Our toy customers keep asking for a tiny camera quadcopter that a beginner can fly round the living room from a phone while watching what the craft sees. We already mould plastic parts and build circuit boards for them, with our own toolroom, so I'd like us to make the whole craft: 100,000 a year. How each piece is made and what we buy in is up to you.

It has to sit in a palm. Keep the frame within 65 mm square without the propellers, and the craft ready to fly inside the 90 x 90 x 45 mm pocket of our gift box, under 30 g. On a freshly charged battery it should lift at least 1.5 times its own weight. Plan for 0.08 hours in the air, just under five minutes, at 3.7 V and 9 W. The phone should get live 640 x 480 video, 25 pictures a second, from 15 m away in a room at 25 °C. The craft should hold its height when the thumbs come off, and also obey the 2.4 GHz hand controller that some shops sell with it.

People will be rough with it. Allow for a hand pressing on its back with 30 N, a 2 m/s landing on one foot (take 10 N), and 15 N when the charging plug goes in. If a propeller jams, all four must stop within a tenth of a second. It charges from the lead we already pack: 5 V from USB, ending in a two-way JST ZHR-2 plug at 1.5 mm pitch. Repairs should need only an ordinary small screwdriver to open it, but nobody should reach the battery without one.

**Design reasoning**

**Four rotors in a 90 mm pocket**

I start from the worst allowed craft: 30 g lifting 1.5 times its weight needs 0.44 N, or 0.11 N a rotor. Two discs side by side in 90 mm can't exceed 45 mm each. I take 36.6 mm propellers on axes 45 mm apart across and 44 mm apart lengthwise. That leaves 7.4 mm between the discs and makes the craft 81.6 x 80.6 mm with the propellers turning.

Open rotors can cut fingers, so each turns inside a guard ring. With 1 mm of gap and 1 mm of wall, each ring is 40.6 mm across, and fixed rings would make the frame 85.6 mm against the 65 mm allowed. The guard is therefore a separate ABS moulding that comes off. From each ring a fin runs down under the disc to an arch over the arm, whose ends reach 1.4 mm below the arm's widest line and catch it by 0.3 mm a side. The rings are open above and below, where a finger can still reach the blades. That hazard isn't settled: the rings need bars too close for a finger, or a test must show that the blades can't cut.

With an estimated thrust coefficient of 0.10 and 7 % lost on body and arms, one rotor at 45,000 rpm (750 turns a second) gives 0.93 x 0.10 x 1.2 x 750² x 0.0366⁴ = 0.113 N. That is just enough at 30 g. A 6 x 15 mm coreless brushed motor of 19,000 rpm per volt and 0.9 ohm gets there directly: at 3.4 V and 1.13 A it turns at 19,000 x (3.4 - 1.02) = 45,000 rpm. It makes 0.5 mN m an ampere, so the load is 0.57 mN m. Its rating is 0.47 mN m, so full throttle is for bursts. Two bronze bushes guide the shaft; the lower one also takes the rotor's lift, and the end cap takes any push from above.

A gearbox loses because the pocket allows a disc less than a quarter larger. Brushless motors would last longer, but need six switches each, 24 in all, where brushed ones need four, or 16 with brakes. Front left and rear right turn clockwise and the other pair anticlockwise, so the craft yaws by speeding up one diagonal. That takes two propeller hands and two motor part numbers.

**Where the shells part**

A split along the keel would put every motor seat and leg across the mould's draw, so eight bores would need side cores. I split the craft level instead, 17.8 mm above the floor, through the middle of the arms. Every bore then draws with the mould, and wires and boards drop in before closing. At this volume both shells are injection moulded in ABS with 1 mm walls. The clip openings and motor windows are shut off between the mould halves, so no slides are needed.

Each arm is an oval tube, 7.4 mm wide and 7.6 mm deep, half in each shell. A landing pushes the foot against the motor's rear rim and the can against its shoulder in the upper shell, so I let the upper half carry it alone. The arm stands about 14 mm out from the body and that half has a section modulus of about 6 mm³: 10 N x 14 mm / 6 mm³ = 23 MPa, where ABS yields near 40 MPa.

The motors are pushed up into the upper shell, where crush ribs grip the 6 mm cans. Four windows in each sleeve open the can to the air. The feet are soft TPE. Their 4.8 mm balls squeeze through 4.2 mm holes in the legs and can't fall out.

The camera is glued into a painted ABS bezel. The bezel's 23.4 mm flange sits behind the 22.4 mm nose opening, so closing the shells traps it without a fastener. The propellers are PA6, moulded and pressed on the 0.8 mm shafts.

**Cell above, video below**

9 W for 0.08 h is 0.72 Wh. A 200 mAh pouch holds 0.74 Wh and weighs 5.3 g. I would like 300 mAh for margin, but in the same 17 x 26 mm footprint that cell is about 9.7 mm thick and its shoulders run 1 mm into the roof. The 6.5 mm cell stays, 2.5 mm aft of centre against the weight of the camera and bezel.

One board for everything would put the video processor's heat beside the cell, so I use two, both 0.8 mm FR4 with four layers. The flight board lies at the joint, pressed over the four screw bosses. It carries the motor drivers, motion sensor, barometer for height hold, charger and 2.4 GHz receiver. A 1.3 mm hole in the back vents the barometer. The slide switch is rated at only 0.3 A, so it drives a transistor that carries the 4.9 A of full throttle.

A 20 milliohm shunt lets the controller watch each motor. A blocked one draws about 3.7 / 0.9 = 4 A; the firmware cuts all four 20 ms after any passes 2 A.

The video board fills the belly at 21.4 x 30.5 mm, with both faces free to shed heat. It takes a camera module that encodes its own frames. Three wires with a JST SH plug join the boards, so the halves part without soldering.

Motor leads leave the rear of the can, pass a slot in the foot and rise through an opening in the arm to pads outboard of the screw boss, so none has to get past a boss. The Wi-Fi antenna is a 0.8 mm wire that leaves through the belly and can be tucked into a groove there.

**Closing it up**

Feet go into the lower shell first, then the video board with camera and bezel as one unit, two screws and the antenna. The upper shell is built on its back: motors, foam tape, cell, flight board. The motor leads are soldered to the board's open face and the cell's leads last, with the switch off. Then the link is plugged in, four clips catch, four 1.4 x 5 mm cross-head screws go in from below and the propellers are pressed on. The guard clips on last, with the blades turned across the arms to let its arches through. Service runs the same way back, though a new cell or motor needs a soldering iron.

**Against the brief**

The motor brakes, belly slots and guard changes called for here aren't in the model that follows yet, and all hold up its release.

- Frame: met, 57 x 56 mm over the clips at the arm ends, without the guard.
- Pocket: met, 81.6 x 80.6 x 36.9 mm, or 85.6 x 84.6 mm across the guard.
- Mass: not shown yet. I aimed at 24 g and estimate about 27 g, 1.4 g of it the guard, against 30 g. That spares under a tenth, so a complete craft has to be weighed.
- Lift: met by calculation, to be tested with the guard on, as the thrust coefficient is an estimate. 4 x 0.113 N is 46 g, 1.7 times an estimated 27.1 g with the guard. The fins and arches shade about 2 % of each disc, which still leaves over 1.6 times. The 1.7 falls to about 1.3 times at the 2.8 V cut-off.
- Flight time and power: to be tested. Hover needs about 0.67 A in each motor. If the cell supplies all of it, with 0.23 A for the electronics, the draw is 2.9 A: 10.8 W and 4.1 minutes, a miss. The motors need only 2.4 V, so current circulating through the flyback diodes can cut the draw toward 2.0 A and give about 6 minutes. Both times count the guard's weight but not its drag.
- Video: rate missed by calculation, 15 m range to be tested. At 10 W/m²K, 0.7 W from 1,300 mm² is a 54 K rise, so about 79 °C in free air and likely more inside the shell. The processor lowers the frame rate above 75 °C. The belly needs slots that let the rotors' wash cool the board, sized by a test at 25 frames a second with the shells closed.
- Height hold and hand controller: provided for, to be tested. Height hold needs its test with the belly slots cut: a metre of air weighs 1.2 x 9.8 = 12 Pa, so wash that raises the pressure in the shell by that much reads as a metre of height.
- Jammed propeller: missed. The power is off 20 ms after the current limit, but nothing brakes the other three. Two 0.05 g blades with a radius of gyration near 11 mm have an inertia of 1.2 x 10⁻⁸ kg m², so from full throttle a drag of 0.57 mN m, which falls with the square of the speed, takes about 0.1 s just to halve it. Stopping them in the remaining 80 ms takes 1.2 x 10⁻⁸ x 4,700 / 0.08 = 0.7 mN m, or 1.4 A: each motor needs a full bridge that brakes and briefly reverses it, which costs board space.
- 10 N landing: met in the arm at 23 MPa. The foot's squeeze is to be tested.
- 30 N on the back: 7.5 N a foot gives about 18 MPa in the arms. The 1 mm roof under a thumb is to be tested. The guard fails under a flat hand by calculation, as its rings stand 2.3 mm above the roof: 2 N on a ring beside its fin gives 2 N x 11 mm / 0.5 mm³ = 44 MPa at the fin's foot, where ABS yields, though the rotor hubs meet the hand first and the ring comes to rest on the roof after about 1.5 mm. The fin needs a deeper foot, and the ring pads that reach the roof sooner.
- 15 N plug push: met in the four bosses, where 3.75 N x 2.7 mm / 2.6 mm³ = 4 MPa. The socket's two soldered hold-down tabs are to be tested.
- Charging lead: met; the socket is the ZHR-2's mate and the charger is on board.
- Opening: keeping the cell behind four cross-head screws is met. Prying the four loops off their square-topped catches with the screwdriver's tip is to be tested.
- 100,000 a year: the moulded, die-cut and board-line pieces suit it. The labour for 15 soldered wires a craft, antennas included, has to be worked out.

Four more weak spots stay open. Brushes wear, so the motors need a life test. A push of less than a newton can bend a guard ring 1 mm, into its blades, so the rings need a thicker wall. Full throttle takes 4.9 A from a cell rated for 5 A, whose heat and voltage must be measured at that load. And the loose antenna hangs about 0.1 mm above the floor, so it will brush against carpet unless stowed; the video range must be proved with it stowed.

design.py (build123d, millimetres) builds the pieces and their assembly, and ends with product, the parts list, where each made piece names the folder of its shop programs. Its other words: bodies: what moves as one, the first standing still; joins: how the copies of a body hold; joints: a tree, each at 0 in the pose drawn; holds_by: the pair that keeps a setting, or hand, or load; flexible: thin and springy; stops: copies that meet at the end of a range; cables: drawn only; order: each copy with the way it comes from, and how far; show: about six seconds of the product at work; in_place: wound, tied or threaded where it sits; yearly: how many are made in a year; spec: the ratings, loads, sizes and flows of such a product; drives: what moves each axis; tools: tool points with their payload; balances: it walks, flies, swims or balances. Part 1 of 2:

FILE: design.py
"""Palm-sized Wi-Fi camera quadcopter. The nose points to -y, the craft's left side to +x."""

import math
from copy import deepcopy
from functools import cache

from build123d import *


# ---- Layout. Shells, boards and cell count z from the shell joint.
SEAM = 17.8  # shell joint above the floor
POD_X, POD_Y = 22.5, 22  # rotor axes
ARM_ANGLE = 47.5
CORNERS = {"front left": (1, -1), "front right": (-1, -1), "rear right": (-1, 1), "rear left": (1, 1)}
BLADE_ANGLE = {"front left": 49, "front right": 138, "rear right": 51, "rear left": 151}
CLOCKWISE, ANTICLOCKWISE = ("front left", "rear right"), ("front right", "rear left")
MOTOR_LEADS = {"CW": ("red", "blue"), "CCW": ("white", "black")}  # plus, minus

# ---- Body
WALL = 1
DRAFT = 1
BODY_R = 15.25
BODY_STRAIGHT = 8.7  # from the middle to the centres of nose and tail
FLANK_X, FLANK_LEAN = 13.4, 4.2
# The belly is fuller than a circle: (degrees round the nose or tail, fullness)
BELLY_FULL = 0.47
BELLY_NOSE = [(8, 0.47), (16, 0.47), (23, 0.45), (29, 0.39), (35, 0.25), (41, 0.08), (47, 0.02)]
BELLY_TAIL = [(8, 0.47), (16, 0.47), (24, 0.45), (32, 0.41), (40, 0.36), (48, 0.32), (56, 0.29), (64, 0.27), (72, 0.25), (80, 0.25), (87, 0.25)]
NOSE_Y = -18.7  # front face of the shells
VENT_AT, VENT_D = (-7.7, 8.9), 1.3
PORT_TOP, PORT_BOTTOM, PORT_CORNER = 3.4, -4.2, 0.4  # opening for switch and socket
PORT_W = 6.5
PORT_NOTCH_W, PORT_NOTCH_Z = 3, -5.7  # lets a fingernail under the plug
PORT_PAD_L, PORT_PAD_T = 13, 0.45  # the lower flank is thicker round the opening
GROOVE_W, GROOVE_Y, GROOVE_Z = 1.6, (0.2, 16.2), -13.7  # stows the antenna
GROOVE_FLOOR_Y = (2, 11.5)  # open to the inside at both ends
KEEPER_Y, KEEPER_W, KEEPER_Z = (5.2, 9.4), 0.8, -14.6  # lip that holds the stowed antenna; the slot beside it just passes the wire
KEEPER_LEAD = 0.2  # chamfers that lead the wire in and out
GATE_Y, GATE_DEEP = -1.5, 0.1
GATE_D = 1.8  # dimple round the belly's gate, wide enough for a direct sprue
LIP_T, LIP_H, LIP_PLAY, LIP_PITCH = 1.05, 0.9, 0.15, 8  # pairs of ribs that end in locating lips
TAIL_LIP_FOOT = -7.5  # the tail's pair runs down into the wall, so that the core draws clear
RIB = 1.1

# ---- Arms and pods, from the rotor axis, with x outward along the arm
ARM_HALF, ARM_TOP, ARM_BOTTOM, ARM_L = 3.7, 4.1, 3.5, 20
ARM_BLEND, COLLAR_BLEND = 0.8, 0.35  # into the body and into the pod
COLLAR_R, COLLAR_TOP, COLLAR_BOTTOM = 4.85, 4.6, -4.4
SLEEVE_R, SLEEVE_TOP = 4.22, 9.7
NECK_R, NECK_TOP = 2.94, 13.5
NECK_BORE = 3.75  # leaves the least wall that fills
LEG_R, LEG_BOTTOM, LEG_BORE = 4.28, -12, 6.35
RING_R, RING_BOTTOM, RING_BORE = 3.05, -13.5, 4.2
POD_EDGE, POD_STEP, WINDOW_CORNER = 0.3, 0.2, 0.3  # radii on the pods' shoulders, in their steps and in their windows
SLEEVE_WINDOW_W, SLEEVE_WINDOW_Z = 1.8, 5.3
LEG_WINDOW_W, LEG_WINDOW_Z = 2.1, -5.9
MOTOR_SEAT = 8.7  # shoulder under the neck
MOTOR_BORE, GUIDE_ANGLES = 6.15, (50, 130, 230, 310)  # takes a 6 mm coreless motor
CRUSH_BORE, CRUSH_W, CRUSH_Z, CRUSH_LEAD = 5.8, 0.5, 1.5, 1  # four pointed ribs are crushed by the can
FOOT_SEAT = -11.1
FOOT_KEY_W, FOOT_KEY_R, FOOT_KEY_LEAD = 1.2, 2.55, 0.3  # rib in the leg that turns the foot's slot toward the arm
WIRE_WAY_L, WIRE_WAY_W, WIRE_WAY_Z, WIRE_RIM_Z = 6.9, 2.9, -8.4, -4.2  # the leads rise and the lamp shines through it
WIRE_RIM = 1  # thick enough to fill
LOOP_W, LOOP_GAP, LOOP_IN, LOOP_OUT = 6.3, 3.4, 5.05, 6.05
LOOP_TOP, LOOP_BAR, LOOP_KNEE, LOOP_ROOT = 3.2, 1.65, -1.3, -2.7
LOOP_FREE, LOOP_FREE_R = -1.4, 0.6  # the collar is cut away behind the legs, so that they bend from here
CATCH_W, CATCH_R, CATCH_TOP, CATCH_LAND = 3.1, 5.3, 1.5, 0.4
SCREW_AT = -10.6
SCREW_D, SCREW_L, SCREW_HEAD_D, SCREW_HEAD_H = 1.4, 5, 2.7, 1.15
SCREW_SEAT, COUNTERBORE = -2.5, 3.2
CLEARANCE_HOLE, PILOT_D, PILOT_END = 1.6, 1.1, 3.05
BOSS_D, BOSS_END, BOSS_PAD_L = 3, SCREW_SEAT + 0.95, 4.8
BOSS_HOLE, BOSS_GRIP = 3.1, 3.3  # three pointed ribs on each boss are crushed in the flight board's hole
REST_END = -13.9  # ribs that clamp the flight board

# ---- Bezel, with z forward from the back of its flange
BEZEL_Y = -16.2
BEZEL_R, BEZEL_PLAY = 11.1, 0.1
FLANGE_R, FLANGE_LAND, FLANGE_H = 11.7, 0.5, 1.3
BAND = [(BEZEL_R - 0.03, 2.8), (10.6, 3.6), (10.2, 3.7)]
DOME_MID = (7.9, 5.55)
EYE_R, EYE_Z, EYE_FACE, EYE_D = 5.1, 6.8, 7.7, 6.1
EAR_SPAN, EAR_W, EAR_Z = 14.4, 1.5, 7.5
KEY_X, KEY_W, KEY_H = 11.35, 6.4, 2.3  # two keys stop it turning
BULKHEAD_R = 10.3  # rib behind the flange
CAMERA_W, CAMERA_T, CAMERA_Z = 8, 2.8, 2.4  # base of an 8 x 8 OV2640 module
BARREL_D, BARREL_Z, LENS_D, LENS_Z = 5.8, 7.2, 3.4, 6.8
CAMERA_PLAY, POCKET_H = 0.25, 1.4

# ---- Motor, with z up from the front of its can
MOTOR_D, MOTOR_L, SHAFT_D, SHAFT_OUT = 6, 15, 0.8, 4.5
MOTOR_Z = SEAM + MOTOR_SEAT
CAN_WALL, MOTOR_NOSE_D, MOTOR_NOSE_H = 0.25, 2.2, 0.5
TUBE_D, TUBE_END, BUSH_D, BUSH_L = 2, -10.5, 1.5, 1.2  # central tube and its two bronze bushes
MAGNET_D, MAGNET_TOP = 4.1, -1.2
WINDING_D, WINDING_WALL, WINDING_Z = 5.2, 0.4, (-11, -1.5)
COMMUTATOR_D, COMMUTATOR_Z = 1.4, (-13.2, -11.6)
CAP_Z, BRUSH_T = (-14.6, -13.5), 0.1

# ---- Propeller, with z up from the foot of its hub
HUB_Z = 27.4
HUB_D, HUB_FOOT_D, HUB_H, HUB_WAIST = 2.8, 2.6, 9.5, 6.4
HUB_BORE, HUB_GRIP = 0.85, 0.72  # three flats in the bore are crushed by the motor's 0.8 shaft
HUB_CORE, HUB_WEB = 1, 0.8  # the web stops on the shaft's tip
BLADE_LAND, BLADE_CAMBER = 0.3, 0.03  # blunt edges and a blade that fills
# (radius, chord in plan, height of the chord's middle, rise to the leading edge, thickness)
BLADE = [(0.9, 1.9, 7.45, 0.9, 0.9), (2.5, 2.8, 7.5, 1.1, 0.8), (4.5, 3.7, 7.45, 1.25, 0.72), (7.5, 4.75, 7.35, 1.4, 0.7), (10.5, 5.3, 7.25, 1.4, 0.68),
         (13, 5.25, 7.15, 1.3, 0.68), (15.5, 4.45, 7.05, 1, 0.67), (17.1, 3.1, 7, 0.65, 0.65), (17.9, 1.9, 6.98, 0.38, 0.6), (18.3, 0.7, 6.97, 0.14, 0.4)]

# ---- Guard, from the rotor axis, with x outward along the arm and z from the shell joint
GUARD_R, GUARD_WALL, GUARD_Z = 19.3, 1, (15.6, 17.6)  # the rings clear the blades by 1 mm
GUARD_CLIP, GUARD_HOOK, GUARD_PLAY = (-8.4, -5.6), -1.4, 0.03  # arches between collar and body, with ends below the arm's widest line
GUARD_FIN = [(-5.8, 4.8), (-19.4, 15.4), (-19.4, 16.6), (-20.2, 16.6), (-20.2, 14.6), (-8.2, 4.8)]  # passes between blades and body
GUARD_FIN_W = 1.5

# ---- Foot, with z up from the floor
BALL_D, FOOT_NECK_D = 4.8, 4.1
STEM_D, FOOT_CORE_D, FOOT_CORE_Z = 6.2, 3.5, 6.9
FOOT_SLOT_W, FOOT_SLOT_Z = 2.6, 9.2  # way for the motor leads
FOOT_KEY_PLAY = 0.1  # round the leg's rib

# ---- Switch and charge socket, on the right flank
SWITCH_X, SWITCH_L, SWITCH_W, SWITCH_H = -10.1, 8.5, 3.5, 2.6
LEVER_W, LEVER_T, LEVER_TIP, LEVER_MID, SWITCH_TRAVEL = 2, 1.5, -15.2, 1.5, 2
SWITCH_PITCH, TAIL_L = 2.5, 0.9  # solder tails
SOCKET_X, SOCKET_W, SOCKET_H, SOCKET_L, SOCKET_WALL = -12.9, 6, 3.7, 6, 0.5
SOCKET_MOUTH_W, SOCKET_PITCH, SOCKET_PIN, SOCKET_PIN_Z, SOCKET_DEEP = 4.6, 1.5, 0.4, 1.5, 3.6
SOCKET_TAIL, SOCKET_ANCHOR_AT, SOCKET_ANCHOR_Y = 0.4, 1.95, 2.5  # its tails, and its hold-down tabs from the mouth and the middle
PIN_PRESS = 0.04
ANCHOR_L, ANCHOR_W, ANCHOR_T = 1.4, 0.7, 0.2  # solder tabs that take the finger's and the plug's force
SWITCH_ANCHOR_X = -10.6

# ---- Boards, cell and pads
BOARD_T, BOARD_CORNER = 0.8, 0.6
FLIGHT_W, FLIGHT_L, FLIGHT_ARM_W, FLIGHT_ARM_END = 21.8, 26, 5, -4.2
FLIGHT_TAB_X, FLIGHT_TAB_L, FLIGHT_PORT_W = -12.2, 15, 5.2  # carries switch and socket
FLIGHT_TAIL_Y, FLIGHT_TAIL_W = 16, 10  # takes the cell's leads
BOARD_PLAY = 0.2
MOTOR_PAD_AT, MOTOR_PAD_PITCH, LAMP_AT = -7.6, 2.4, -5.6  # along the arm: the lamp hangs over the wire opening
CELL_PADS = [(3, 14.2), (-3, 14.2)]  # plus, minus
LINK_PITCH, LINK_FLIGHT = 2, (0, -11.6)
RADIO_PAD, ANTENNA_PAD = (-3.6, 7.6), (0, 14)
WIRE_HOLE, CELL_HOLE, ANTENNA_HOLE = 0.6, 0.9, 0.9
VIDEO_W, VIDEO_Y, VIDEO_Z, VIDEO_TAIL_R = 21.4, (-13, 17.5), -8.5, 5  # it fills the belly, and both faces are free to shed its heat
VIDEO_NOTCH_Y, VIDEO_NOTCH_X, VIDEO_NOTCH_W = -0.5, 9.8, 1.5
VIDEO_SCREWS, VIDEO_REST_L = [(-7, -6.5), (7, 8.5)], 2.4  # two bosses on one diagonal, two rests on the other
FLEX_W, FLEX_T, FLEX_BEND, FLEX_TAIL_W, FLEX_TAIL_L, FLEX_LAP = 6, 0.15, 3, 12.5, 3.6, 2.6
CELL_W, CELL_L, CELL_T, CELL_Y, CELL_PLAY = 17, 26, 6.5, 2.5, 0.5
CELL_TAB, CELL_TAB_W = 3, 12  # the tabs and protection board face the tail, clear of every rib
CELL_RIB_Y, CELL_RIB_Z = (-4, 6), 6
CELL_WEB_X = 4.5  # two webs back the wall that stops the cell's blunt end in a nose-first crash
TAPE_W, TAPE_L, TAPE_T = 9, 17, 4  # it lies on the round roof with its whole face, squeezed by a fifth at its edges
FOAM_W, FOAM_T, FOAM_HOLE, FOAM_Y = 11, 4, 4.6, 1
FOAM_FITTED = 3  # squeezed by a quarter, and by 38 % when the cell swells
PAD_CORNER = 1
CELL_Z = BOARD_T + FOAM_FITTED
MOTOR_WIRE, LINK_WIRE, CELL_WIRE = 0.55, 0.6, 0.9
MOTOR_BEND, LINK_BEND, CELL_BEND = 1.7, 2.05, 2.75
LINK_FOLD = (3.5, 10)

# ---- Link between the boards: JST SH socket SM03B-SRSS-TB and plug SHR-03V-S, from the socket's mouth
LINK_MOUTH = (7, -3.6)
LINK_W, LINK_L, LINK_H, LINK_WAY_PITCH = 5, 4.25, 2.9, 1
PLUG_W, PLUG_H, PLUG_IN, PLUG_OUT, PLUG_Z = 4, 2, 3, 2, 1.55
PLUG_KEY_W, PLUG_KEY_H = 0.3, 0.7

# ---- Antenna: (x, y, z) from where it turns forward under the belly to its tip
ANTENNA_D, ANTENNA_BEND = 0.8, 3.2
ANTENNA_RUN = [(0, 10.8, -16.4), (0.2, -6, -17.2), (0.5, -15.8, -17.3)]

ON_FLOOR = (Align.CENTER, Align.CENTER, Align.MIN)
HANGING = (Align.CENTER, Align.CENTER, Align.MAX)


def lean(height, angle=DRAFT):
    return abs(height) * math.tan(math.radians(angle))


def pod_angle(corner):
    x, y = CORNERS[corner]
    return math.degrees(math.atan2(y * math.sin(math.radians(ARM_ANGLE)), x * math.cos(math.radians(ARM_ANGLE))))


def pod_place(corner, z=0.0):
    x, y = CORNERS[corner]
    return Location((x * POD_X, y * POD_Y, z), (0, 0, pod_angle(corner)))


PODS = [pod_place(corner) for corner in CORNERS]


def on_pods(feature):
    return [pod * deepcopy(feature) for pod in PODS]


def turned(points, rounded=(), radius=POD_EDGE, steps=()):
    """A ring or plug about z from (r, z) corners; those numbered in rounded get a radius, and those in steps a small one."""
    with BuildPart() as part:
        with BuildSketch(Plane.XZ) as profile:
            Polygon(*points, align=None)
            for corners, r in ((rounded, radius), (steps, POD_STEP)):
                if corners:
                    fillet([profile.vertices().sort_by_distance((*points[k], 0))[0] for k in corners], r)
        revolve(axis=Axis.Z)
    return part.part


def drafted(x, y, z0, z1, radius=0.0, draft=DRAFT):
    """A block over the spans x and y at z0 that narrows toward z1."""
    with BuildPart() as block:
        with BuildSketch(Plane.XY.offset(z0)):
            with Locations((sum(x) / 2, sum(y) / 2)):
                if radius:
                    RectangleRounded(abs(x[1] - x[0]), abs(y[1] - y[0]), radius)
                else:
                    Rectangle(abs(x[1] - x[0]), abs(y[1] - y[0]))
        extrude(amount=abs(z1 - z0), dir=(0, 0, math.copysign(1, z1 - z0)), taper=draft)
    return block.part


def across(width, middle=0.0):
    return (middle - width / 2, middle + width / 2)


# ---------------------------------------------------------------- Shells


def between_flanks(side, inset):
    """The slab between the two flat flanks, on one side of the joint; a room's slab starts beyond the joint."""
    x, start, end = FLANK_X - inset, -0.5 * bool(inset), BODY_R + 2
    corners = [(way * (x - z * lean(1, FLANK_LEAN)), side * z) for way, z in ((1, start), (1, end), (-1, end), (-1, start))]
    with BuildPart() as slab:
        with BuildSketch(Plane.XZ):
            Polygon(*corners[::side], align=None)
        extrude(amount=2 * BODY_R, both=True)
    return slab.part


def back_body(inset=0.0):
    """The round back: a capsule with flat flanks."""
    r = BODY_R - inset
    with BuildPart() as body:
        with BuildSketch():
            SlotCenterToCenter(2 * BODY_STRAIGHT, 2 * r, rotation=90)
            split(bisect_by=Plane.YZ, keep=Keep.BOTTOM)
        revolve(axis=Axis.Y, revolution_arc=180)
        add(between_flanks(1, inset), mode=Mode.INTERSECT)
    return body.part


def belly_body(inset=0.0):
    """The belly: round at the joint and along the keel, fuller between them."""
    r = BODY_R - inset
    ends = lambda way, rows: [(way * (BODY_STRAIGHT + r * math.sin(math.radians(a))), r * math.cos(math.radians(a)), full) for a, full in rows]
    middle = [(BODY_STRAIGHT * k / 4, r, BELLY_FULL) for k in range(-4, 5)]
    turns = [math.radians(a) for a in range(-12, 193, 12)]
    with BuildPart() as body:
        for y, size, full in ends(-1, BELLY_NOSE)[::-1] + middle + ends(1, BELLY_TAIL):
            with BuildSketch(Plane.XZ.offset(-y)):
                with BuildLine():
                    points = [(size * math.cos(t) * (1 + full * math.sin(t) ** 2), -size * math.sin(t)) for t in turns]
                    add(Edge.make_spline([Vector(p) for p in points], parameters=turns))
                    Line(points[-1], points[0])
                make_face()
        loft()
        add(between_flanks(-1, inset), mode=Mode.INTERSECT)
    return body.part


def arm(side, inset=0.0):
    """Half an oval tube from the rotor axis into the body."""
    height = (ARM_TOP if side > 0 else ARM_BOTTOM) - inset
    with BuildPart() as tube:
        with BuildSketch(Plane.YZ):
            Ellipse(ARM_HALF - inset, height)
            split(bisect_by=Plane.XZ, keep=Keep.BOTTOM if side > 0 else Keep.TOP)
        extrude(amount=-ARM_L)
    return tube.part


def nose_opening(side):
    """The bezel's seat, with the notches for its two keys."""
    with BuildPart() as opening:
        with BuildSketch(Plane.XZ.offset(-BEZEL_Y)):
            Circle(BEZEL_R + BEZEL_PLAY)
            Rectangle(2 * (KEY_X + BEZEL_PLAY), KEY_W + 2 * BEZEL_PLAY)
        extrude(amount=BEZEL_Y - NOSE_Y + 2)
        with BuildSketch(Plane.YZ):
            Polygon((BEZEL_Y + 1, 0), (NOSE_Y - 1, 0), (NOSE_Y - 0.3, side * BODY_R), (BEZEL_Y + 1, side * BODY_R), align=None)
        extrude(amount=BODY_R, both=True, mode=Mode.INTERSECT)
    return opening.part


def bulkhead(side):
    """The half-round rib behind the bezel's flange."""
    y = BEZEL_Y + BEZEL_PLAY
    with BuildPart() as rib:
        add(drafted(across(2 * BODY_R), (y, y + RIB + 0.3), side * BODY_R, -side, draft=0.55))
        with BuildSketch(Plane.XZ.offset(-y)):
            Circle(BULKHEAD_R)
        extrude(amount=2, both=True, mode=Mode.SUBTRACT)
    return rib.part


def notch(x, width, z0, z1, radius, draft=DRAFT):
    """A drafted blade across a wall, from z0 to its end at z1, where its corners are round."""
    with BuildPart() as blade:
        add(drafted(x, across(width), z0, z1, draft=draft))
        fillet(blade.faces().sort_by(Axis.Z)[-1 if z1 > z0 else 0].edges().filter_by(Axis.X), radius)
    return blade.part


def side_port(width, z0, z1):
    return notch((-FLANK_X - 0.8, -FLANK_X + 2.4), width, z0, z1, PORT_CORNER)


def port_pad():
    x = WALL + PORT_PAD_T - FLANK_X
    with BuildPart() as pad:
        with BuildSketch(Plane.XZ):
            Polygon((-FLANK_X, -0.4), (-FLANK_X, -BODY_R), (x + lean(BODY_R, FLANK_LEAN), -BODY_R), (x, -0.4), align=None)
        extrude(amount=PORT_PAD_L, both=True)
        add(drafted(across(3 * BODY_R), across(PORT_PAD_L), -BODY_R, 0), mode=Mode.INTERSECT)
    return pad.part


def on_oval(p):
    """Whether a point in a pod's frame lies on the arm's skin, off the joint."""
    return abs(math.hypot(p.Y / ARM_HALF, p.Z / (ARM_TOP if p.Z > 0 else ARM_BOTTOM)) - 1) < 0.01 and abs(p.Z) > 0.01


def with_arm(pod, side):
    """A pod with its arm blended into the collar."""
    on_collar = lambda p: on_oval(p) and abs(math.hypot(p.X, p.Y) - COLLAR_R) < 0.15
    with BuildPart() as part:
        add(pod)
        add(arm(side))
        fillet(part.edges().filter_by(lambda edge: on_collar(edge @ 0.5)), COLLAR_BLEND)
    return part.part


def arm_roots(part):
    """The edges where the arms meet the body."""
    def on_root(edge):
        p = edge @ 0.5
        pod = pod_place(next(c for c, (x, y) in CORNERS.items() if x * p.X >= 0 and y * p.Y >= 0))
        q = (pod.inverse() * Pos(p)).position
        return on_oval(q) and q.X < -WIRE_WAY_L - WIRE_RIM - 0.2
    return part.edges().filter_by(on_root)


@cache
def upper_pod():
    """Collar, sleeve with four windows, and neck."""
    with BuildPart() as pod:
        add(turned([(0, 0), (COLLAR_R, 0), (COLLAR_R - lean(COLLAR_TOP), COLLAR_TOP), (SLEEVE_R, COLLAR_TOP), (SLEEVE_R - lean(SLEEVE_TOP - COLLAR_TOP), SLEEVE_TOP),
                    (NECK_R, SLEEVE_TOP), (NECK_R - lean(NECK_TOP - SLEEVE_TOP, 1.7), NECK_TOP), (0, NECK_TOP)], rounded=(2, 4, 6), steps=(3, 5)))
        with PolarLocations(0, 4):
            add(sleeve_window(), mode=Mode.SUBTRACT)
    return pod.part


def sleeve_window():
    with BuildPart() as window:
        add(notch((2, COLLAR_R), SLEEVE_WINDOW_W + 0.3, SLEEVE_TOP + 0.5, SLEEVE_WINDOW_Z, WINDOW_CORNER, draft=2))
        add(turned([(0, 0), (NECK_R + 0.02, 0), (NECK_R + 0.02, NECK_TOP), (0, NECK_TOP)]), mode=Mode.SUBTRACT)
    return window.part


@cache
def catch():
    """The ramped catch on the collar that the lower shell's loop drops over."""
    with BuildPart() as barb:
        add(turned([(COLLAR_R - 0.4, 0), (COLLAR_R + 0.03, 0), (CATCH_R, CATCH_TOP - CATCH_LAND), (CATCH_R, CATCH_TOP), (COLLAR_R - 0.4, CATCH_TOP)]))
        add(drafted((0, 2 * COLLAR_R), across(CATCH_W), -1, 3, draft=0), mode=Mode.INTERSECT)
    return barb.part


@cache
def upper_outside():
    """The upper shell as a solid, as the mould's cavity forms it."""
    with BuildPart() as shell:
        add(back_body())
        split(bisect_by=Plane.XZ.offset(-NOSE_Y), keep=Keep.BOTTOM)
        add(on_pods(with_arm(upper_pod(), 1)))
        fillet(arm_roots(shell.part), ARM_BLEND)
        add(on_pods(catch()))
        with Locations((*VENT_AT, BODY_R)):
            Cylinder(VENT_D / 2, 6, align=HANGING, mode=Mode.SUBTRACT)
    return shell.part


@cache
def upper_pod_room():
    """The motor's seat: four ribs guide the can through the collar, and four crush ribs without draft grip it up to the shoulder."""
    r, top, bore = COLLAR_R - WALL, COLLAR_TOP - WALL, MOTOR_BORE / 2
    with BuildPart() as room:
        add(turned([(0, 0), (r, 0), (r - lean(top), top), (0, top)]))
        add(arm(1, WALL))
        add(drafted((-ARM_L, 0), across(2 * (ARM_HALF - WALL) + 0.02), 0, BOARD_T + 0.1, draft=0.6))
        for angle in GUIDE_ANGLES:
            add(drafted((2, COLLAR_R), across(RIB + 0.2), MOTOR_SEAT + 1, -1, draft=0.6), rotation=(0, 0, angle), mode=Mode.SUBTRACT)
        add(turned([(0, 0), (bore + 0.4, 0), (bore + lean(MOTOR_SEAT - 1, 0.6), 1), (bore, MOTOR_SEAT), (NECK_BORE / 2 + 0.1, MOTOR_SEAT), (NECK_BORE / 2, NECK_TOP + 0.5), (0, NECK_TOP + 0.5)]))
        for angle in GUIDE_ANGLES:
            add(crush_rib(), rotation=(0, 0, angle), mode=Mode.SUBTRACT)
    return room.part


def crush_rib():
    """A pointed rib whose lower end ramps out of the bore."""
    tip, root = CRUSH_BORE / 2, MOTOR_BORE / 2 + 0.15
    with BuildPart() as rib:
        for z, point in ((CRUSH_Z, root - 0.05), (CRUSH_Z + CRUSH_LEAD, tip), (MOTOR_SEAT + 0.5, tip)):
            with BuildSketch(Plane.XY.offset(z)):
                Polygon((point, 0), (point + root - tip, -CRUSH_W / 2), (point + root - tip, CRUSH_W / 2), align=None)
        loft(ruled=True)
    return rib.part


@cache
def upper_room():
    """The hollow under the upper shell, with its ribs left standing, as the mould's core forms it."""
    front, shoulder = CELL_Y - CELL_L / 2 - CELL_PLAY, CELL_Y + CELL_L / 2 - CELL_TAB + CELL_PLAY
    with BuildPart() as room:
        add(back_body(WALL))
        split(bisect_by=Plane.XZ.offset(-NOSE_Y - 0.5), keep=Keep.BOTTOM)
        add(bulkhead(1), mode=Mode.SUBTRACT)
        # The cell's cradle: a wall across its blunt end, ribs along its sides and one behind each shoulder
        add(drafted(across(CELL_W), (front - RIB - 0.1, front + 0.1), BODY_R, CELL_Z, draft=0.6), mode=Mode.SUBTRACT)
        for way in (1, -1):
            add(drafted(across(RIB + 0.2, way * CELL_WEB_X), (BEZEL_Y + RIB, front - 0.4), BODY_R, CELL_RIB_Z, draft=0.6), mode=Mode.SUBTRACT)
            for y in CELL_RIB_Y:
                add(drafted((way * (CELL_W / 2 + CELL_PLAY), way * FLANK_X), across(RIB + 0.2, y), BODY_R - 3, CELL_RIB_Z, draft=0.6), mode=Mode.SUBTRACT)
            add(drafted((way * (CELL_TAB_W / 2 + CELL_PLAY), way * FLANK_X), (shoulder - 0.1, shoulder + RIB + 0.1), BODY_R, CELL_Z + 1, draft=0.6), mode=Mode.SUBTRACT)
        add(on_pods(upper_pod_room()))
        add(nose_opening(1))
        add(side_port(PORT_W, 0, PORT_TOP))
    return room.part


@cache
def upper_fittings():
    """Four screw bosses. The flight board is pressed over their crush ribs until it meets the rest beside each."""
    r, top, taper = BOSS_D / 2, ARM_TOP - WALL + 0.25, lean(PILOT_END - BOSS_END, 0.6) / 2
    with BuildPart() as rib:
        for z, point in ((-1, r - 0.1), (-0.2, BOSS_GRIP / 2), (top - 0.1, BOSS_GRIP / 2)):
            with BuildSketch(Plane.XY.offset(z)):
                Polygon((point, 0), (point - 0.3, CRUSH_W / 2), (point - 0.3, -CRUSH_W / 2), align=None)
        loft(ruled=True)
    with BuildPart() as boss:
        add(drafted((REST_END, SCREW_AT - 1), across(RIB), top, BOARD_T))
        with Locations((SCREW_AT, 0)):
            add(turned([(0, PILOT_END), (PILOT_D / 2 - taper, PILOT_END), (PILOT_D / 2 + taper, BOSS_END + 0.2), (PILOT_D / 2 + 0.2, BOSS_END), (r - 0.25, BOSS_END), (r - 0.03, BOSS_END + 0.3), (r + 0.03, top), (0, top)]))
            with PolarLocations(0, 3):
                add(rib.part)
    return on_pods(boss.part)


def make_upper_shell():
    with BuildPart() as shell:
        add(upper_outside())
        add(upper_room(), mode=Mode.SUBTRACT)
        add(upper_fittings())
    return shell.part


@cache
def clip_loop():
    """The loop that rises from the lower collar, with a lead-in inside its bar."""
    with BuildPart() as loop:
        add(turned([(COLLAR_R - 0.35, LOOP_ROOT), (COLLAR_R - 0.15, LOOP_ROOT), (LOOP_OUT, LOOP_KNEE), (LOOP_OUT + 0.01, 0), (LOOP_OUT - lean(LOOP_TOP), LOOP_TOP + 0.4),
                    (LOOP_IN + 0.5, LOOP_TOP + 0.4), (LOOP_IN + 0.03, LOOP_TOP - 0.6), (LOOP_IN, 0), (COLLAR_R - 0.35, 0)]))
        with BuildSketch(Plane.YZ) as outline:
            Polygon((-LOOP_W / 2 + 0.05, LOOP_ROOT - 0.2), (LOOP_W / 2 - 0.05, LOOP_ROOT - 0.2), (LOOP_W / 2, 0), (LOOP_W / 2 - 0.06, LOOP_TOP), (-LOOP_W / 2 + 0.06, LOOP_TOP), (-LOOP_W / 2, 0), align=None)
            fillet(outline.vertices().group_by(Axis.Y)[-1], 0.9)
        extrude(amount=2 * COLLAR_R, mode=Mode.INTERSECT)
        add(loop_gap(), mode=Mode.SUBTRACT)
    return loop.part


def loop_gap():
    return drafted((3, LOOP_OUT + 0.6), across(LOOP_GAP + 0.1), LOOP_ROOT - 0.5, LOOP_BAR)


def loop_reliefs():
    """The collar's wall is left out behind each leg of the loop, down to a round root."""
    with BuildPart() as reliefs:
        add(turned([(0, LOOP_FREE), (LOOP_IN - lean(LOOP_FREE), LOOP_FREE), (LOOP_IN, 0), (0, 0)], rounded=(1,), radius=LOOP_FREE_R))
        add([drafted((2, LOOP_OUT), (way * (LOOP_GAP / 2 - 0.05), way * (LOOP_W / 2 + 0.06)), 0, LOOP_ROOT) for way in (1, -1)], mode=Mode.INTERSECT)
    return reliefs.part


def foot_key():
    """The rib under the wire way, with a gabled top that leads the foot's groove on."""
    with BuildPart() as key:
        add(drafted((-LEG_BORE / 2 - 0.4, -FOOT_KEY_R), across(FOOT_KEY_W), FOOT_SEAT - 0.2, WIRE_WAY_Z - 0.05, draft=0.6))
        chamfer(key.faces().sort_by(Axis.Z)[-1].edges().filter_by(Axis.X), FOOT_KEY_LEAD)
    return key.part


def keeper_lead(z, way):
    """The flare at one end of the slot beside the antenna's lip: way is -1 on the outside, 1 on the inside."""
    x, c = (KEEPER_W - GROOVE_W / 2, GROOVE_W / 2), KEEPER_LEAD + 0.1
    start, end = z - way * KEEPER_LEAD, z + way * 0.1
    with BuildPart() as flare:
        with BuildSketch(Plane.XZ.offset(-sum(KEEPER_Y) / 2)):
            far = [(x[1] + c, end), (x[1], start)] if way < 0 else [(x[0] + 0.15, end), (x[0] + 0.15, start)]
            Polygon(*[(x[0], start), (x[0] - c, end), *far][::-way], align=None)
        extrude(amount=(KEEPER_Y[1] - KEEPER_Y[0]) / 2 + 0.1, both=True)
    return flare.part


@cache
def lower_pod():
    """Collar, leg with three windows, ring, and the rim round the wire opening."""
    with BuildPart() as pod:
        add(turned([(0, RING_BOTTOM), (RING_R - lean(RING_BOTTOM - LEG_BOTTOM), RING_BOTTOM), (RING_R, LEG_BOTTOM), (LEG_R - lean(LEG_BOTTOM - COLLAR_BOTTOM, 1.3), LEG_BOTTOM),
                    (LEG_R, COLLAR_BOTTOM), (COLLAR_R - lean(COLLAR_BOTTOM), COLLAR_BOTTOM), (COLLAR_R, 0), (0, 0)], rounded=(1, 3, 5), steps=(2, 4)))
        with PolarLocations(0, 3, start_angle=-90, angular_range=270):
            add(leg_window(), mode=Mode.SUBTRACT)
        add(drafted((-WIRE_WAY_L - WIRE_RIM, -2), across(WIRE_WAY_W + 2 * WIRE_RIM), -1, WIRE_RIM_Z, radius=1))
        add(clip_loop() & drafted(across(20), across(20), 0, -5, draft=0))
    return pod.part


def leg_window():
    with BuildPart() as window:
        add(notch((2, COLLAR_R), LEG_WINDOW_W + 0.25, LEG_BOTTOM - 0.5, LEG_WINDOW_Z, WINDOW_CORNER))
        add(turned([(0, RING_BOTTOM), (RING_R + 0.02, RING_BOTTOM), (RING_R + 0.02, 0), (0, 0)]), mode=Mode.SUBTRACT)
    return window.part


@cache
def lower_outside():
    """The lower shell as a solid, as the mould's cavity forms it."""
    with BuildPart() as shell:
        add(belly_body())
        split(bisect_by=Plane.XZ.offset(-NOSE_Y), keep=Keep.BOTTOM)
        add(on_pods(with_arm(lower_pod(), -1)))
        fillet(arm_roots(shell.part), ARM_BLEND)
        with Locations(*[pod * Pos(SCREW_AT, 0, SCREW_SEAT) for pod in PODS]):
            Cylinder(COUNTERBORE / 2, 2, align=HANGING, mode=Mode.SUBTRACT)
            Cylinder(CLEARANCE_HOLE / 2, 2 * WALL + 0.6, mode=Mode.SUBTRACT)
        with BuildSketch(Plane.XY.offset(-BODY_R - 1)):
            with Locations((0, sum(GROOVE_Y) / 2)):
                SlotOverall(GROOVE_Y[1] - GROOVE_Y[0], GROOVE_W, rotation=90)
            with Locations((-GROOVE_W / 2, sum(KEEPER_Y) / 2)):
                Rectangle(2 * KEEPER_W, KEEPER_Y[1] - KEEPER_Y[0], mode=Mode.SUBTRACT)
        extrude(amount=GROOVE_Z + BODY_R + 1, mode=Mode.SUBTRACT)
        add(keeper_lead(-BODY_R, -1), mode=Mode.SUBTRACT)
        add(drafted(across(GROOVE_W - 0.1), (GROOVE_FLOOR_Y[1] + 0.6, GROOVE_Y[1] - 0.1), GROOVE_Z - 0.5, GROOVE_Z + 2.5, radius=0.7), mode=Mode.SUBTRACT)
        with Locations((0, GATE_Y, GATE_DEEP - BODY_R)):
            Cylinder(GATE_D / 2, 1, align=HANGING, mode=Mode.SUBTRACT)
    return shell.part


@cache
def lower_pod_room():
    """The leg's bore with the foot's key, the wire way into the arm, the reliefs behind the loop and the screw's pad."""
    r, floor = COLLAR_R - WALL, COLLAR_BOTTOM + WALL
    with BuildPart() as room:
        add(turned([(0, RING_BOTTOM - 0.5), (RING_BORE / 2 - 0.02, RING_BOTTOM - 0.5), (RING_BORE / 2 + 0.02, FOOT_SEAT - 0.3), (RING_BORE / 2 + 0.3, FOOT_SEAT), (LEG_BORE / 2 - 0.04, FOOT_SEAT),
                    (LEG_BORE / 2 + 0.04, floor - 0.3), (LEG_BORE / 2 + 0.35, floor), (r - lean(floor), floor), (r, 0), (0, 0)]))
        add(foot_key(), mode=Mode.SUBTRACT)
        add(loop_reliefs())
        add(arm(-1, WALL))
        add(drafted((-WIRE_WAY_L, -1), across(WIRE_WAY_W + 0.1), -0.5, WIRE_WAY_Z, radius=0.6))
        add(drafted(across(BOSS_PAD_L, SCREW_AT), across(2 * ARM_HALF), -ARM_BOTTOM, BOSS_END), mode=Mode.SUBTRACT)
    return room.part


def video_boss():
    """A boss in the belly, cored for one of the video board's screws."""
    r, end = BOSS_D / 2, VIDEO_Z + BOARD_T - SCREW_L - 0.55
    taper = lean(VIDEO_Z - end, 0.6) / 2
    return turned([(0, -BODY_R), (r + lean(BODY_R + VIDEO_Z), -BODY_R), (r, VIDEO_Z), (PILOT_D / 2 + 0.2, VIDEO_Z), (PILOT_D / 2 + taper, VIDEO_Z - 0.2), (PILOT_D / 2 - taper, end), (0, end)])


@cache
def lower_room():
    """The hollow of the lower shell, with its ribs left standing, as the mould's core forms it."""
    with BuildPart() as room:
        add(belly_body(WALL))
        split(bisect_by=Plane.XY, keep=Keep.BOTTOM)
        split(bisect_by=Plane.XZ.offset(-NOSE_Y - 0.5), keep=Keep.BOTTOM)
        add(bulkhead(-1), mode=Mode.SUBTRACT)
        add(port_pad(), mode=Mode.SUBTRACT)
        add(drafted(across(GROOVE_W + 2 * WALL), (GROOVE_FLOOR_Y[0], GROOVE_FLOOR_Y[1] + 0.3), -BODY_R, GROOVE_Z + WALL), mode=Mode.SUBTRACT)
        for way in (1, -1):
            add(drafted((way * (VIDEO_NOTCH_X + BOARD_PLAY), way * FLANK_X), across(RIB + 0.1, VIDEO_NOTCH_Y), -BODY_R, VIDEO_Z + 1.5, draft=0.6), mode=Mode.SUBTRACT)
        for x, y in VIDEO_SCREWS:
            add(Pos(x, y) * video_boss(), mode=Mode.SUBTRACT)
            add(drafted(across(RIB + 0.1, -x), across(VIDEO_REST_L, y), -BODY_R, VIDEO_Z), mode=Mode.SUBTRACT)
        add(drafted((-GROOVE_W / 2, KEEPER_W - GROOVE_W / 2 + 0.2), (KEEPER_Y[0] - 0.2, KEEPER_Y[1] + 0.2), GROOVE_Z + 2, KEEPER_Z, draft=0.6))
        add(keeper_lead(KEEPER_Z, 1))
        add(on_pods(lower_pod_room()))
        add(nose_opening(-1))
        add(side_port(PORT_W, 0, PORT_BOTTOM))
        add(side_port(PORT_NOTCH_W, PORT_BOTTOM + 1, PORT_NOTCH_Z))
    return room.part


@cache
def lower_fittings():
    """What stands up from the lower shell: clip loops, board rests and the locating lips."""
    x, r = FLANK_X - WALL - LIP_PLAY, BODY_R - WALL - LIP_PLAY
    with BuildPart() as rest:
        add(drafted((REST_END, SCREW_AT - BOSS_D / 2 - 0.15), across(RIB), WALL - ARM_BOTTOM - 0.3, 0))
    with BuildPart() as flank_lip:
        with BuildSketch(Plane.XZ):
            Polygon((x - LIP_T - 0.15, -11.6), (x - 0.35, -11.6), (x + 0.4, 0), (x, 0), (x - 0.2, LIP_H), (x - LIP_T, LIP_H), align=None)
        extrude(amount=LIP_PITCH, both=True)
    with BuildPart() as tail_lip:
        with Locations((0, BODY_STRAIGHT)):
            add(turned([(r - LIP_T - 0.1, TAIL_LIP_FOOT), (r + 0.1, -3.5), (r + 0.45, 0), (r, 0), (r - 0.2, LIP_H), (r - LIP_T, LIP_H)]))
    lips = [flank_lip.part & drafted(across(2 * BODY_R), across(RIB + 0.35, at), -BODY_R, 2, draft=0.6) for at in across(LIP_PITCH)]
    lips += [tail_lip.part & drafted(across(RIB + 0.35, at), (BODY_STRAIGHT, 2 * BODY_R), -BODY_R, 2, draft=0.6) for at in across(LIP_PITCH)]
    loop = clip_loop() & drafted(across(20), across(20), 0, 5, draft=0)
    return [*lips, *on_pods(rest.part), *on_pods(loop)]


def make_lower_shell():
    with BuildPart() as shell:
        add(lower_outside())
        add(lower_room(), mode=Mode.SUBTRACT)
        add(lower_fittings())
    return shell.part


# ---------------------------------------------------------------- Bezel, propellers, feet, guard


@cache
def bezel_outside():
    with BuildPart() as bezel:
        with BuildSketch(Plane.XZ) as profile:
            with BuildLine():
                Polyline((0, EYE_FACE), (0, 0), (FLANGE_R, 0), (FLANGE_R - 0.01, FLANGE_LAND), (BEZEL_R, FLANGE_H), *BAND)
                ThreePointArc(BAND[-1], DOME_MID, (EYE_R + 0.1, EYE_Z))
                Polyline((EYE_R + 0.1, EYE_Z), (EYE_R, EYE_FACE), (0, EYE_FACE))
            make_face()
            fillet(profile.vertices().sort_by_distance((EYE_R, EYE_FACE, 0))[0], 0.25)
        revolve(axis=Axis.Z)
        add(bezel_ears())
        add(drafted(across(2 * KEY_X), across(KEY_W), 0, KEY_H))
    return bezel.part


def bezel_ears():
    with BuildPart() as ears:
        with BuildSketch(Plane.XY.offset(EYE_Z - 1.6)):
            SlotOverall(EAR_SPAN, EAR_W)
        extrude(amount=EAR_Z - EYE_Z + 1.6, taper=DRAFT)
        fillet(ears.edges().group_by(Axis.Z)[-1], 0.5)
    return ears.part


@cache
def bezel_room():
    """The bezel's hollow, the square pocket for the camera and the lens opening."""
    r, seat = BEZEL_R - WALL, CAMERA_Z + CAMERA_T
    pocket = CAMERA_W + CAMERA_PLAY
    with BuildPart() as room:
        with BuildSketch(Plane.XZ):
            with BuildLine():
                Polyline((0, EYE_Z - 0.3), (0, 0), (r + 0.05, 0), (r, 2.35), (r - 0.5, 2.8))
                ThreePointArc((r - 0.5, 2.8), (DOME_MID[0] - 0.55, DOME_MID[1] - 0.85), (EYE_D / 2 + 0.6, EYE_Z - 0.3))
                Line((EYE_D / 2 + 0.6, EYE_Z - 0.3), (0, EYE_Z - 0.3))
            make_face()
        revolve(axis=Axis.Z)
        add(drafted(across(pocket + 2 * WALL + 0.5), across(pocket + 2 * WALL + 0.5), EYE_Z, seat - POCKET_H, radius=0.8), mode=Mode.SUBTRACT)
        add(drafted(across(pocket + 0.1), across(pocket + 0.1), seat - POCKET_H - 1, seat))
        add(turned([(0, seat - 1), (EYE_D / 2 + 0.2, seat - 1), (EYE_D / 2 + 0.2, seat), (EYE_D / 2, seat + 0.3), (EYE_D / 2 - 0.03, EYE_FACE + 0.5), (0, EYE_FACE + 0.5)]))
    return room.part


def make_bezel():
    with BuildPart() as bezel:
        add(bezel_outside())
        add(bezel_room(), mode=Mode.SUBTRACT)
    return bezel.part


def blade():
    """One cambered blade along +x, which turns anticlockwise as seen from above."""
    stops = [-1, -0.9, -0.75, -0.45, 0, 0.45, 0.75, 0.9, 1]
    with BuildPart() as wing:
        for radius, chord, z, rise, thick in BLADE:
            middle = lambda s: z + s * rise / 2 + BLADE_CAMBER * chord * (1 - s * s)
            skin = lambda up: [Vector(s * chord / 2, middle(s) + up * (thick - (thick - BLADE_LAND) * s ** 8) / 2) for s in stops]
            with BuildSketch(Plane.YZ.offset(radius)):
                with BuildLine():
                    add([Edge.make_spline(skin(up), parameters=stops) for up in (1, -1)])
                    for end in (0, -1):
                        Line(skin(1)[end], skin(-1)[end])
                make_face()
        loft()
    return wing.part


@cache
def propeller_outside():
    r = HUB_D / 2
    crown = (HUB_CORE / 2 + 0.1, HUB_H)
    centre = HUB_H - math.sqrt(r * r - crown[0] ** 2)
    with BuildPart() as propeller:
        with BuildSketch(Plane.XZ):
            with BuildLine():
                Polyline(crown, (0, HUB_H), (0, 0), (HUB_FOOT_D / 2, 0), (r, HUB_WAIST), (r, centre))
                RadiusArc((r, centre), crown, -r)
            make_face()
        revolve(axis=Axis.Z)
        for angle in (0, 180):
            add(blade(), rotation=(0, 0, angle))
    return propeller.part


def hub_bores():
    """The blind seat for the shaft, with its lead-in and three flats, and the cored hole above it."""
    tip = MOTOR_Z + SHAFT_OUT - HUB_Z
    with BuildPart() as seat:
        with BuildSketch():
            Circle(HUB_BORE / 2)
            RegularPolygon(HUB_GRIP / 2, 3, major_radius=False, mode=Mode.INTERSECT)
        extrude(amount=tip)
        Cone(HUB_BORE / 2 + 0.15, HUB_GRIP / 2 - 0.05, 0.45, align=ON_FLOOR)
    core = turned([(0, tip + HUB_WEB), (HUB_CORE / 2 - 0.06, tip + HUB_WEB), (HUB_CORE / 2, HUB_H), (0, HUB_H)])
    return seat.part, core


def make_propeller_ccw():
    with BuildPart() as propeller:
        add(propeller_outside())
        add(hub_bores(), mode=Mode.SUBTRACT)
    return propeller.part


def make_propeller_cw():
    with BuildPart() as propeller:
        add(make_propeller_ccw())
        mirror(about=Plane.XZ, mode=Mode.REPLACE)
    return propeller.part


@cache
def foot_outside():
    """Ball, neck and stem; the groove under the stem's slot takes the leg's rib."""
    r, shoulder, top = BALL_D / 2, SEAM + FOOT_SEAT, MOTOR_Z - MOTOR_L
    waist = r + math.sqrt(r * r - (FOOT_NECK_D / 2) ** 2)
    with BuildPart() as foot:
        with BuildSketch(Plane.XZ):
            with BuildLine():
                ThreePointArc((0, 0), (r, r), (FOOT_NECK_D / 2, waist))
                Polyline((FOOT_NECK_D / 2, waist), (FOOT_NECK_D / 2 + 0.03, shoulder), (STEM_D / 2 - 0.05, shoulder), (STEM_D / 2, top), (0, top), (0, 0))
            make_face()
        revolve(axis=Axis.Z)
        add(drafted((-STEM_D / 2 - 0.4, FOOT_KEY_PLAY - FOOT_KEY_R), across(FOOT_KEY_W + 2 * FOOT_KEY_PLAY), shoulder - 0.1, FOOT_SLOT_Z + 0.2, draft=0.6), mode=Mode.SUBTRACT)
    return foot.part


@cache
def foot_room():
    """The stem is hollow, and slotted toward the arm for the motor's leads."""
    top, r = MOTOR_Z - MOTOR_L, FOOT_CORE_D / 2
    with BuildPart() as room:
        add(turned([(0, BALL_D / 2 - 0.6), (0.9, BALL_D / 2 - 0.6), (1, FOOT_CORE_Z), (r - 0.07, FOOT_CORE_Z + 1), (r, top), (0, top)], rounded=(1,), radius=0.6))
        add(drafted((-STEM_D / 2 - 0.4, 0), across(FOOT_SLOT_W), top, FOOT_SLOT_Z))
    return room.part


def make_foot():
    with BuildPart() as foot:
        add(foot_outside())
        add(foot_room(), mode=Mode.SUBTRACT)
    return foot.part


def guard_pod():
    """A ring round one rotor, and a fin from it to the arch that snaps over the arm."""
    r, wall, (z0, z1) = GUARD_R, GUARD_WALL + GUARD_PLAY, GUARD_Z
    with BuildPart() as clip:
        add(arm(1, -wall))
        add(drafted((-ARM_L, 0), across(2 * (ARM_HALF + wall)), 0, GUARD_HOOK, draft=0))
        add(drafted(GUARD_CLIP, across(4 * ARM_HALF), GUARD_HOOK, ARM_TOP + 2), mode=Mode.INTERSECT)
        add([arm(side, -GUARD_PLAY) for side in (1, -1)], mode=Mode.SUBTRACT)
    with BuildPart() as fin:
        with BuildSketch(Plane.XZ):
            Polygon(*GUARD_FIN, align=None)
        extrude(amount=GUARD_FIN_W, both=True)
        add(drafted((-r - 2, 0), across(GUARD_FIN_W), ARM_TOP, z1), mode=Mode.INTERSECT)
    with BuildPart() as pod:
        add(turned([(r + lean(z1 - z0), z0), (r + GUARD_WALL, z0), (r + GUARD_WALL - lean(z1 - z0), z1), (r, z1)]))
        add(fin.part)
        add(clip.part)
    return pod.part


def make_guard():
    """Four rings, bridged where they pass each other."""
    middle = GUARD_R + GUARD_WALL / 2
    with BuildPart() as guard:
        add(on_pods(guard_pod()))
        for way in (1, -1):
            add(drafted(across(2 * (POD_X - middle)), across(GUARD_FIN_W, way * POD_Y), *GUARD_Z))
            add(drafted(across(GUARD_FIN_W, way * POD_X), across(2 * (POD_Y - middle)), *GUARD_Z))
    return guard.part


# ---------------------------------------------------------------- Boards and pads


def on_arm(corner, along, aside=0.0, z=0.0):
    """A point given along and across an arm, from its rotor axis."""
    return tuple((pod_place(corner) * Pos(along, aside, z)).position)


def motor_pads(corner):
    """The holes for a motor's plus and minus leads."""
    return [on_arm(corner, MOTOR_PAD_AT, way * MOTOR_PAD_PITCH / 2)[:2] for way in (1, -1)]


def link_pads():
    """The flight board's holes for the ground, data and supply wires to the video board."""
    return [(LINK_FLIGHT[0] + k * LINK_PITCH, LINK_FLIGHT[1]) for k in (-1, 0, 1)]

@cache
def flight_outline():
    """A cross whose four arms reach past the screw bosses to the wire openings."""
    with BuildSketch() as outline:
        Rectangle(FLIGHT_W, FLIGHT_L)
        with Locations(*[(0, y) for y in across(FLIGHT_L - 2)]):
            Rectangle(FLIGHT_W + 1, 2)
        with Locations(*[pod * Pos(FLIGHT_ARM_END, 0) for pod in PODS]):
            Rectangle(ARM_L, FLIGHT_ARM_W, align=(Align.MAX, Align.CENTER))
        with Locations((FLIGHT_TAB_X, 0)):
            Rectangle(4, FLIGHT_TAB_L, align=(Align.MIN, Align.CENTER))
        with Locations((SOCKET_X, 0)):
            Rectangle(4, FLIGHT_PORT_W, align=(Align.MIN, Align.CENTER))
        with Locations((0, FLIGHT_TAIL_Y)):
            Rectangle(FLIGHT_TAIL_W, 6, align=(Align.CENTER, Align.MAX))
        inside = lambda corner: sum(outline.sketch.faces()[0].is_inside(Vector(corner) + Vector(0.3, 0).rotate(Axis.Z, a)) for a in range(7, 360, 20)) > 9
        fillet(outline.vertices().filter_by(inside), BOARD_CORNER)
    return outline.sketch


def make_flight_board():
    with BuildPart() as board:
        extrude(flight_outline(), amount=BOARD_T, dir=(0, 0, 1))
        with Locations(*[on_arm(corner, SCREW_AT) for corner in CORNERS]):
            Hole(BOSS_HOLE / 2)
        with Locations(*[p for corner in CORNERS for p in motor_pads(corner)], *link_pads(), RADIO_PAD):
            Hole(WIRE_HOLE / 2)
        with Locations(*CELL_PADS):
            Hole(CELL_HOLE / 2)
    return board.part


@cache
def video_outline():
    """Its tail follows the belly, and a notch in each side takes a rib of the lower shell."""
    with BuildSketch() as outline:
        with Locations((0, sum(VIDEO_Y) / 2)):
            Rectangle(VIDEO_W, VIDEO_Y[1] - VIDEO_Y[0])
        fillet(outline.vertices().group_by(Axis.Y)[-1], VIDEO_TAIL_R)
        fillet(outline.vertices().group_by(Axis.Y)[0], BOARD_CORNER)
        with Locations(*[(way * (VIDEO_NOTCH_X + 1.6), VIDEO_NOTCH_Y) for way in (1, -1)]):
            SlotOverall(4, VIDEO_NOTCH_W, mode=Mode.SUBTRACT)
    return outline.sketch


def make_video_board():
    with BuildPart() as board:
        extrude(video_outline(), amount=BOARD_T, dir=(0, 0, 1))
        with Locations(*VIDEO_SCREWS):
            Hole(CLEARANCE_HOLE / 2)
        with Locations(ANTENNA_PAD):
            Hole(ANTENNA_HOLE / 2)
    return board.part


def make_foam_tape():
    """A closed-cell pad, adhesive on both faces, between the cell and the roof."""
    with BuildPart() as tape:
        with BuildSketch():
            RectangleRounded(TAPE_W, TAPE_L, PAD_CORNER)
        extrude(amount=TAPE_T)
    return tape.part


def make_barometer_foam():
    """An open-cell collar round the barometer: it keeps draught and light off it, and presses the cell on its pad."""
    with BuildPart() as foam:
        with BuildSketch():
            RectangleRounded(FOAM_W, FOAM_W, PAD_CORNER)
            Circle(FOAM_HOLE / 2, mode=Mode.SUBTRACT)
        extrude(amount=FOAM_T)
    return foam.part


# ---------------------------------------------------------------- Bought parts


def tube(inner, outer, z0, z1):
    return turned([(inner / 2, z0), (outer / 2, z0), (outer / 2, z1), (inner / 2, z1)])


def make_motor_can():
    r = MOTOR_D / 2
    with BuildPart() as can:
        add(turned([(r - CAN_WALL, -MOTOR_L), (r, -MOTOR_L), (r, 0), (MOTOR_NOSE_D / 2, 0), (MOTOR_NOSE_D / 2, MOTOR_NOSE_H), (BUSH_D / 2, MOTOR_NOSE_H),
                    (BUSH_D / 2, TUBE_END), (TUBE_D / 2, TUBE_END), (TUBE_D / 2, -0.4), (r - CAN_WALL, -0.4)], rounded=(2,)))
    return can.part


def make_motor_magnet():
    return tube(TUBE_D, MAGNET_D, TUBE_END, MAGNET_TOP)


def make_motor_bush():
    return tube(SHAFT_D + 0.06, BUSH_D, 0, BUSH_L)


def make_motor_end_cap():
    """It takes the shaft's end load and carries the two brushes."""
    bore = MOTOR_D - 2 * CAN_WALL
    with BuildPart() as cap:
        add(turned([(0, CAP_Z[0]), (bore / 2, CAP_Z[0]), (bore / 2, COMMUTATOR_Z[1] - 0.4), (bore / 2 - 0.6, COMMUTATOR_Z[1] - 0.4), (bore / 2 - 0.6, CAP_Z[1]), (0, CAP_Z[1])]))
        with PolarLocations(COMMUTATOR_D / 2 + 0.03 + BRUSH_T / 2, 2):
            with Locations((0, 0.9, sum(COMMUTATOR_Z) / 2 - 0.1)):
                Box(BRUSH_T, 2.8, 0.6)
    return cap.part


def make_motor_shaft():
    r, (z0, z1) = SHAFT_D / 2, COMMUTATOR_Z
    with BuildPart() as shaft:
        add(turned([(0, CAP_Z[1] + 0.03), (r, CAP_Z[1] + 0.15), (r, z0), (COMMUTATOR_D / 2, z0), (COMMUTATOR_D / 2, z1), (WINDING_D / 2, z1), (WINDING_D / 2, WINDING_Z[0]),
                    (COMMUTATOR_D / 2, WINDING_Z[0]), (COMMUTATOR_D / 2, TUBE_END - 0.1), (r, TUBE_END - 0.1), (r, SHAFT_OUT - 0.1), (r - 0.1, SHAFT_OUT), (0, SHAFT_OUT)]))
    return shaft.part


def make_motor_winding():
    return tube(WINDING_D - 2 * WINDING_WALL, WINDING_D, *WINDING_Z)


def make_screw():
    r, head = SCREW_D / 2, SCREW_HEAD_D / 2
    with BuildPart() as screw:
        add(turned([(0, -SCREW_L), (0.15, -SCREW_L), (r, 1.1 - SCREW_L), (r, 0), (head, 0), (head, SCREW_HEAD_H), (0, SCREW_HEAD_H)], rounded=(5,), radius=0.55))
        with BuildSketch(Plane.XY.offset(SCREW_HEAD_H)):
            Rectangle(1.9, 0.5)
            Rectangle(0.5, 1.9)
        extrude(amount=-0.7, taper=8, mode=Mode.SUBTRACT)
    return screw.part


def make_cell():
    with BuildPart() as cell:
        with Locations((0, -CELL_TAB / 2)):
            Box(CELL_W, CELL_L - CELL_TAB, CELL_T, align=ON_FLOOR)
        fillet(cell.edges().filter_by(Axis.Y), 2)
        fillet(cell.faces().sort_by(Axis.Y)[0].edges(), 0.8)
    return cell.part


def make_cell_tabs():
    """Tabs, protection board and thermistor under polyimide tape."""
    with BuildPart() as tabs:
        with Locations((0, (CELL_L - CELL_TAB) / 2, CELL_T / 2)):
            Box(CELL_TAB_W, CELL_TAB, CELL_T - 1.5)
        fillet(tabs.faces().sort_by(Axis.Y)[-1].edges(), 0.8)
    return tabs.part


def make_camera_head():
    seat = CAMERA_Z + CAMERA_T
    with BuildPart() as head:
        with Locations((0, 0, CAMERA_Z)):
            Box(CAMERA_W, CAMERA_W, CAMERA_T, align=ON_FLOOR)
        add(turned([(0, seat), (BARREL_D / 2, seat), (BARREL_D / 2, BARREL_Z), (LENS_D / 2 + 0.5, BARREL_Z), (LENS_D / 2, LENS_Z), (LENS_D / 2, LENS_Z - 0.5), (0, LENS_Z - 0.5)]))
    return head.part


def make_camera_lens():
    with BuildPart() as lens:
        with Locations((0, 0, LENS_Z)):
            Cylinder(LENS_D / 2, 0.5, align=HANGING)
    return lens.part


def make_camera_flex():
    """From the back of the camera down and aft to the video board."""
    y, z, r, t = BEZEL_Y - CAMERA_Z, VIDEO_Z + BOARD_T, FLEX_BEND, FLEX_T
    end = VIDEO_Y[0] + FLEX_LAP
    with BuildPart() as flex:
        with BuildSketch(Plane.YZ):
            with BuildLine():
                FilletPolyline((y + t / 2, FLEX_W / 2), (y + t / 2, z + t / 2), (end, z + t / 2), radius=r)
            trace(line_width=t)
        extrude(amount=FLEX_W / 2, both=True)
        with Locations((0, end, z)):
            Box(FLEX_TAIL_W, FLEX_TAIL_L, t, align=(Align.CENTER, Align.MAX, Align.MIN))
    return flex.part


def make_switch_body():
    with BuildPart() as body:
        Box(SWITCH_W, SWITCH_L, SWITCH_H, align=ON_FLOOR)
        with Locations((-SWITCH_W / 2, 0, LEVER_MID)):
            Box(2, LEVER_W + SWITCH_TRAVEL, LEVER_T + 0.1, mode=Mode.SUBTRACT)
        with Locations(*[((SWITCH_W + TAIL_L) / 2, k * SWITCH_PITCH) for k in (-1, 0, 1)]):
            Box(TAIL_L, 0.6, 0.2, align=ON_FLOOR)
        with Locations(*[(SWITCH_ANCHOR_X - SWITCH_X, y) for y in across(SWITCH_L + ANCHOR_W)]):
            Box(ANCHOR_L, ANCHOR_W, ANCHOR_T, align=ON_FLOOR)
    return body.part


def make_switch_lever():
    """It stands at on, toward the tail."""
    root = 0.95 - SWITCH_W / 2
    with BuildPart() as lever:
        with Locations((root, SWITCH_TRAVEL / 2, LEVER_MID)):
            Box(root + SWITCH_X - LEVER_TIP, LEVER_W, LEVER_T, align=(Align.MAX, Align.CENTER, Align.CENTER))
        chamfer(lever.faces().sort_by(Axis.X)[0].edges(), 0.15)
    return lever.part


def make_socket_housing():
    """It hangs under the board, its mouth at x = 0, with two ribs that key the plug and a notch over the middle."""
    with BuildPart() as housing:
        Box(SOCKET_L, SOCKET_W, SOCKET_H, align=(Align.MIN, Align.CENTER, Align.MAX))
        with BuildSketch(Plane.YZ):
            with Locations((0, -SOCKET_H / 2)):
                Rectangle(SOCKET_MOUTH_W, SOCKET_H - 2 * SOCKET_WALL)
            with Locations(*[(y, -SOCKET_WALL - 0.7) for y in across(SOCKET_MOUTH_W)]):
                Rectangle(0.5, 1.4, mode=Mode.SUBTRACT)
        extrude(amount=SOCKET_DEEP, mode=Mode.SUBTRACT)
        with Locations((0, 0, -SOCKET_H)):
            Box(1.6, SOCKET_MOUTH_W, 2 * SOCKET_WALL, mode=Mode.SUBTRACT)
        with Locations(*[(SOCKET_ANCHOR_AT, y) for y in across(2 * SOCKET_ANCHOR_Y + 1)]):
            Box(ANCHOR_L, 1, SOCKET_H, mode=Mode.SUBTRACT)
        Box(2, 0.35, SOCKET_WALL, mode=Mode.SUBTRACT)
        with Locations(*[(0, way * SOCKET_PITCH / 2, -SOCKET_PIN_Z) for way in (1, -1)]):
            Box(2 * SOCKET_L, SOCKET_PIN - PIN_PRESS, SOCKET_PIN, mode=Mode.SUBTRACT)
    return housing.part
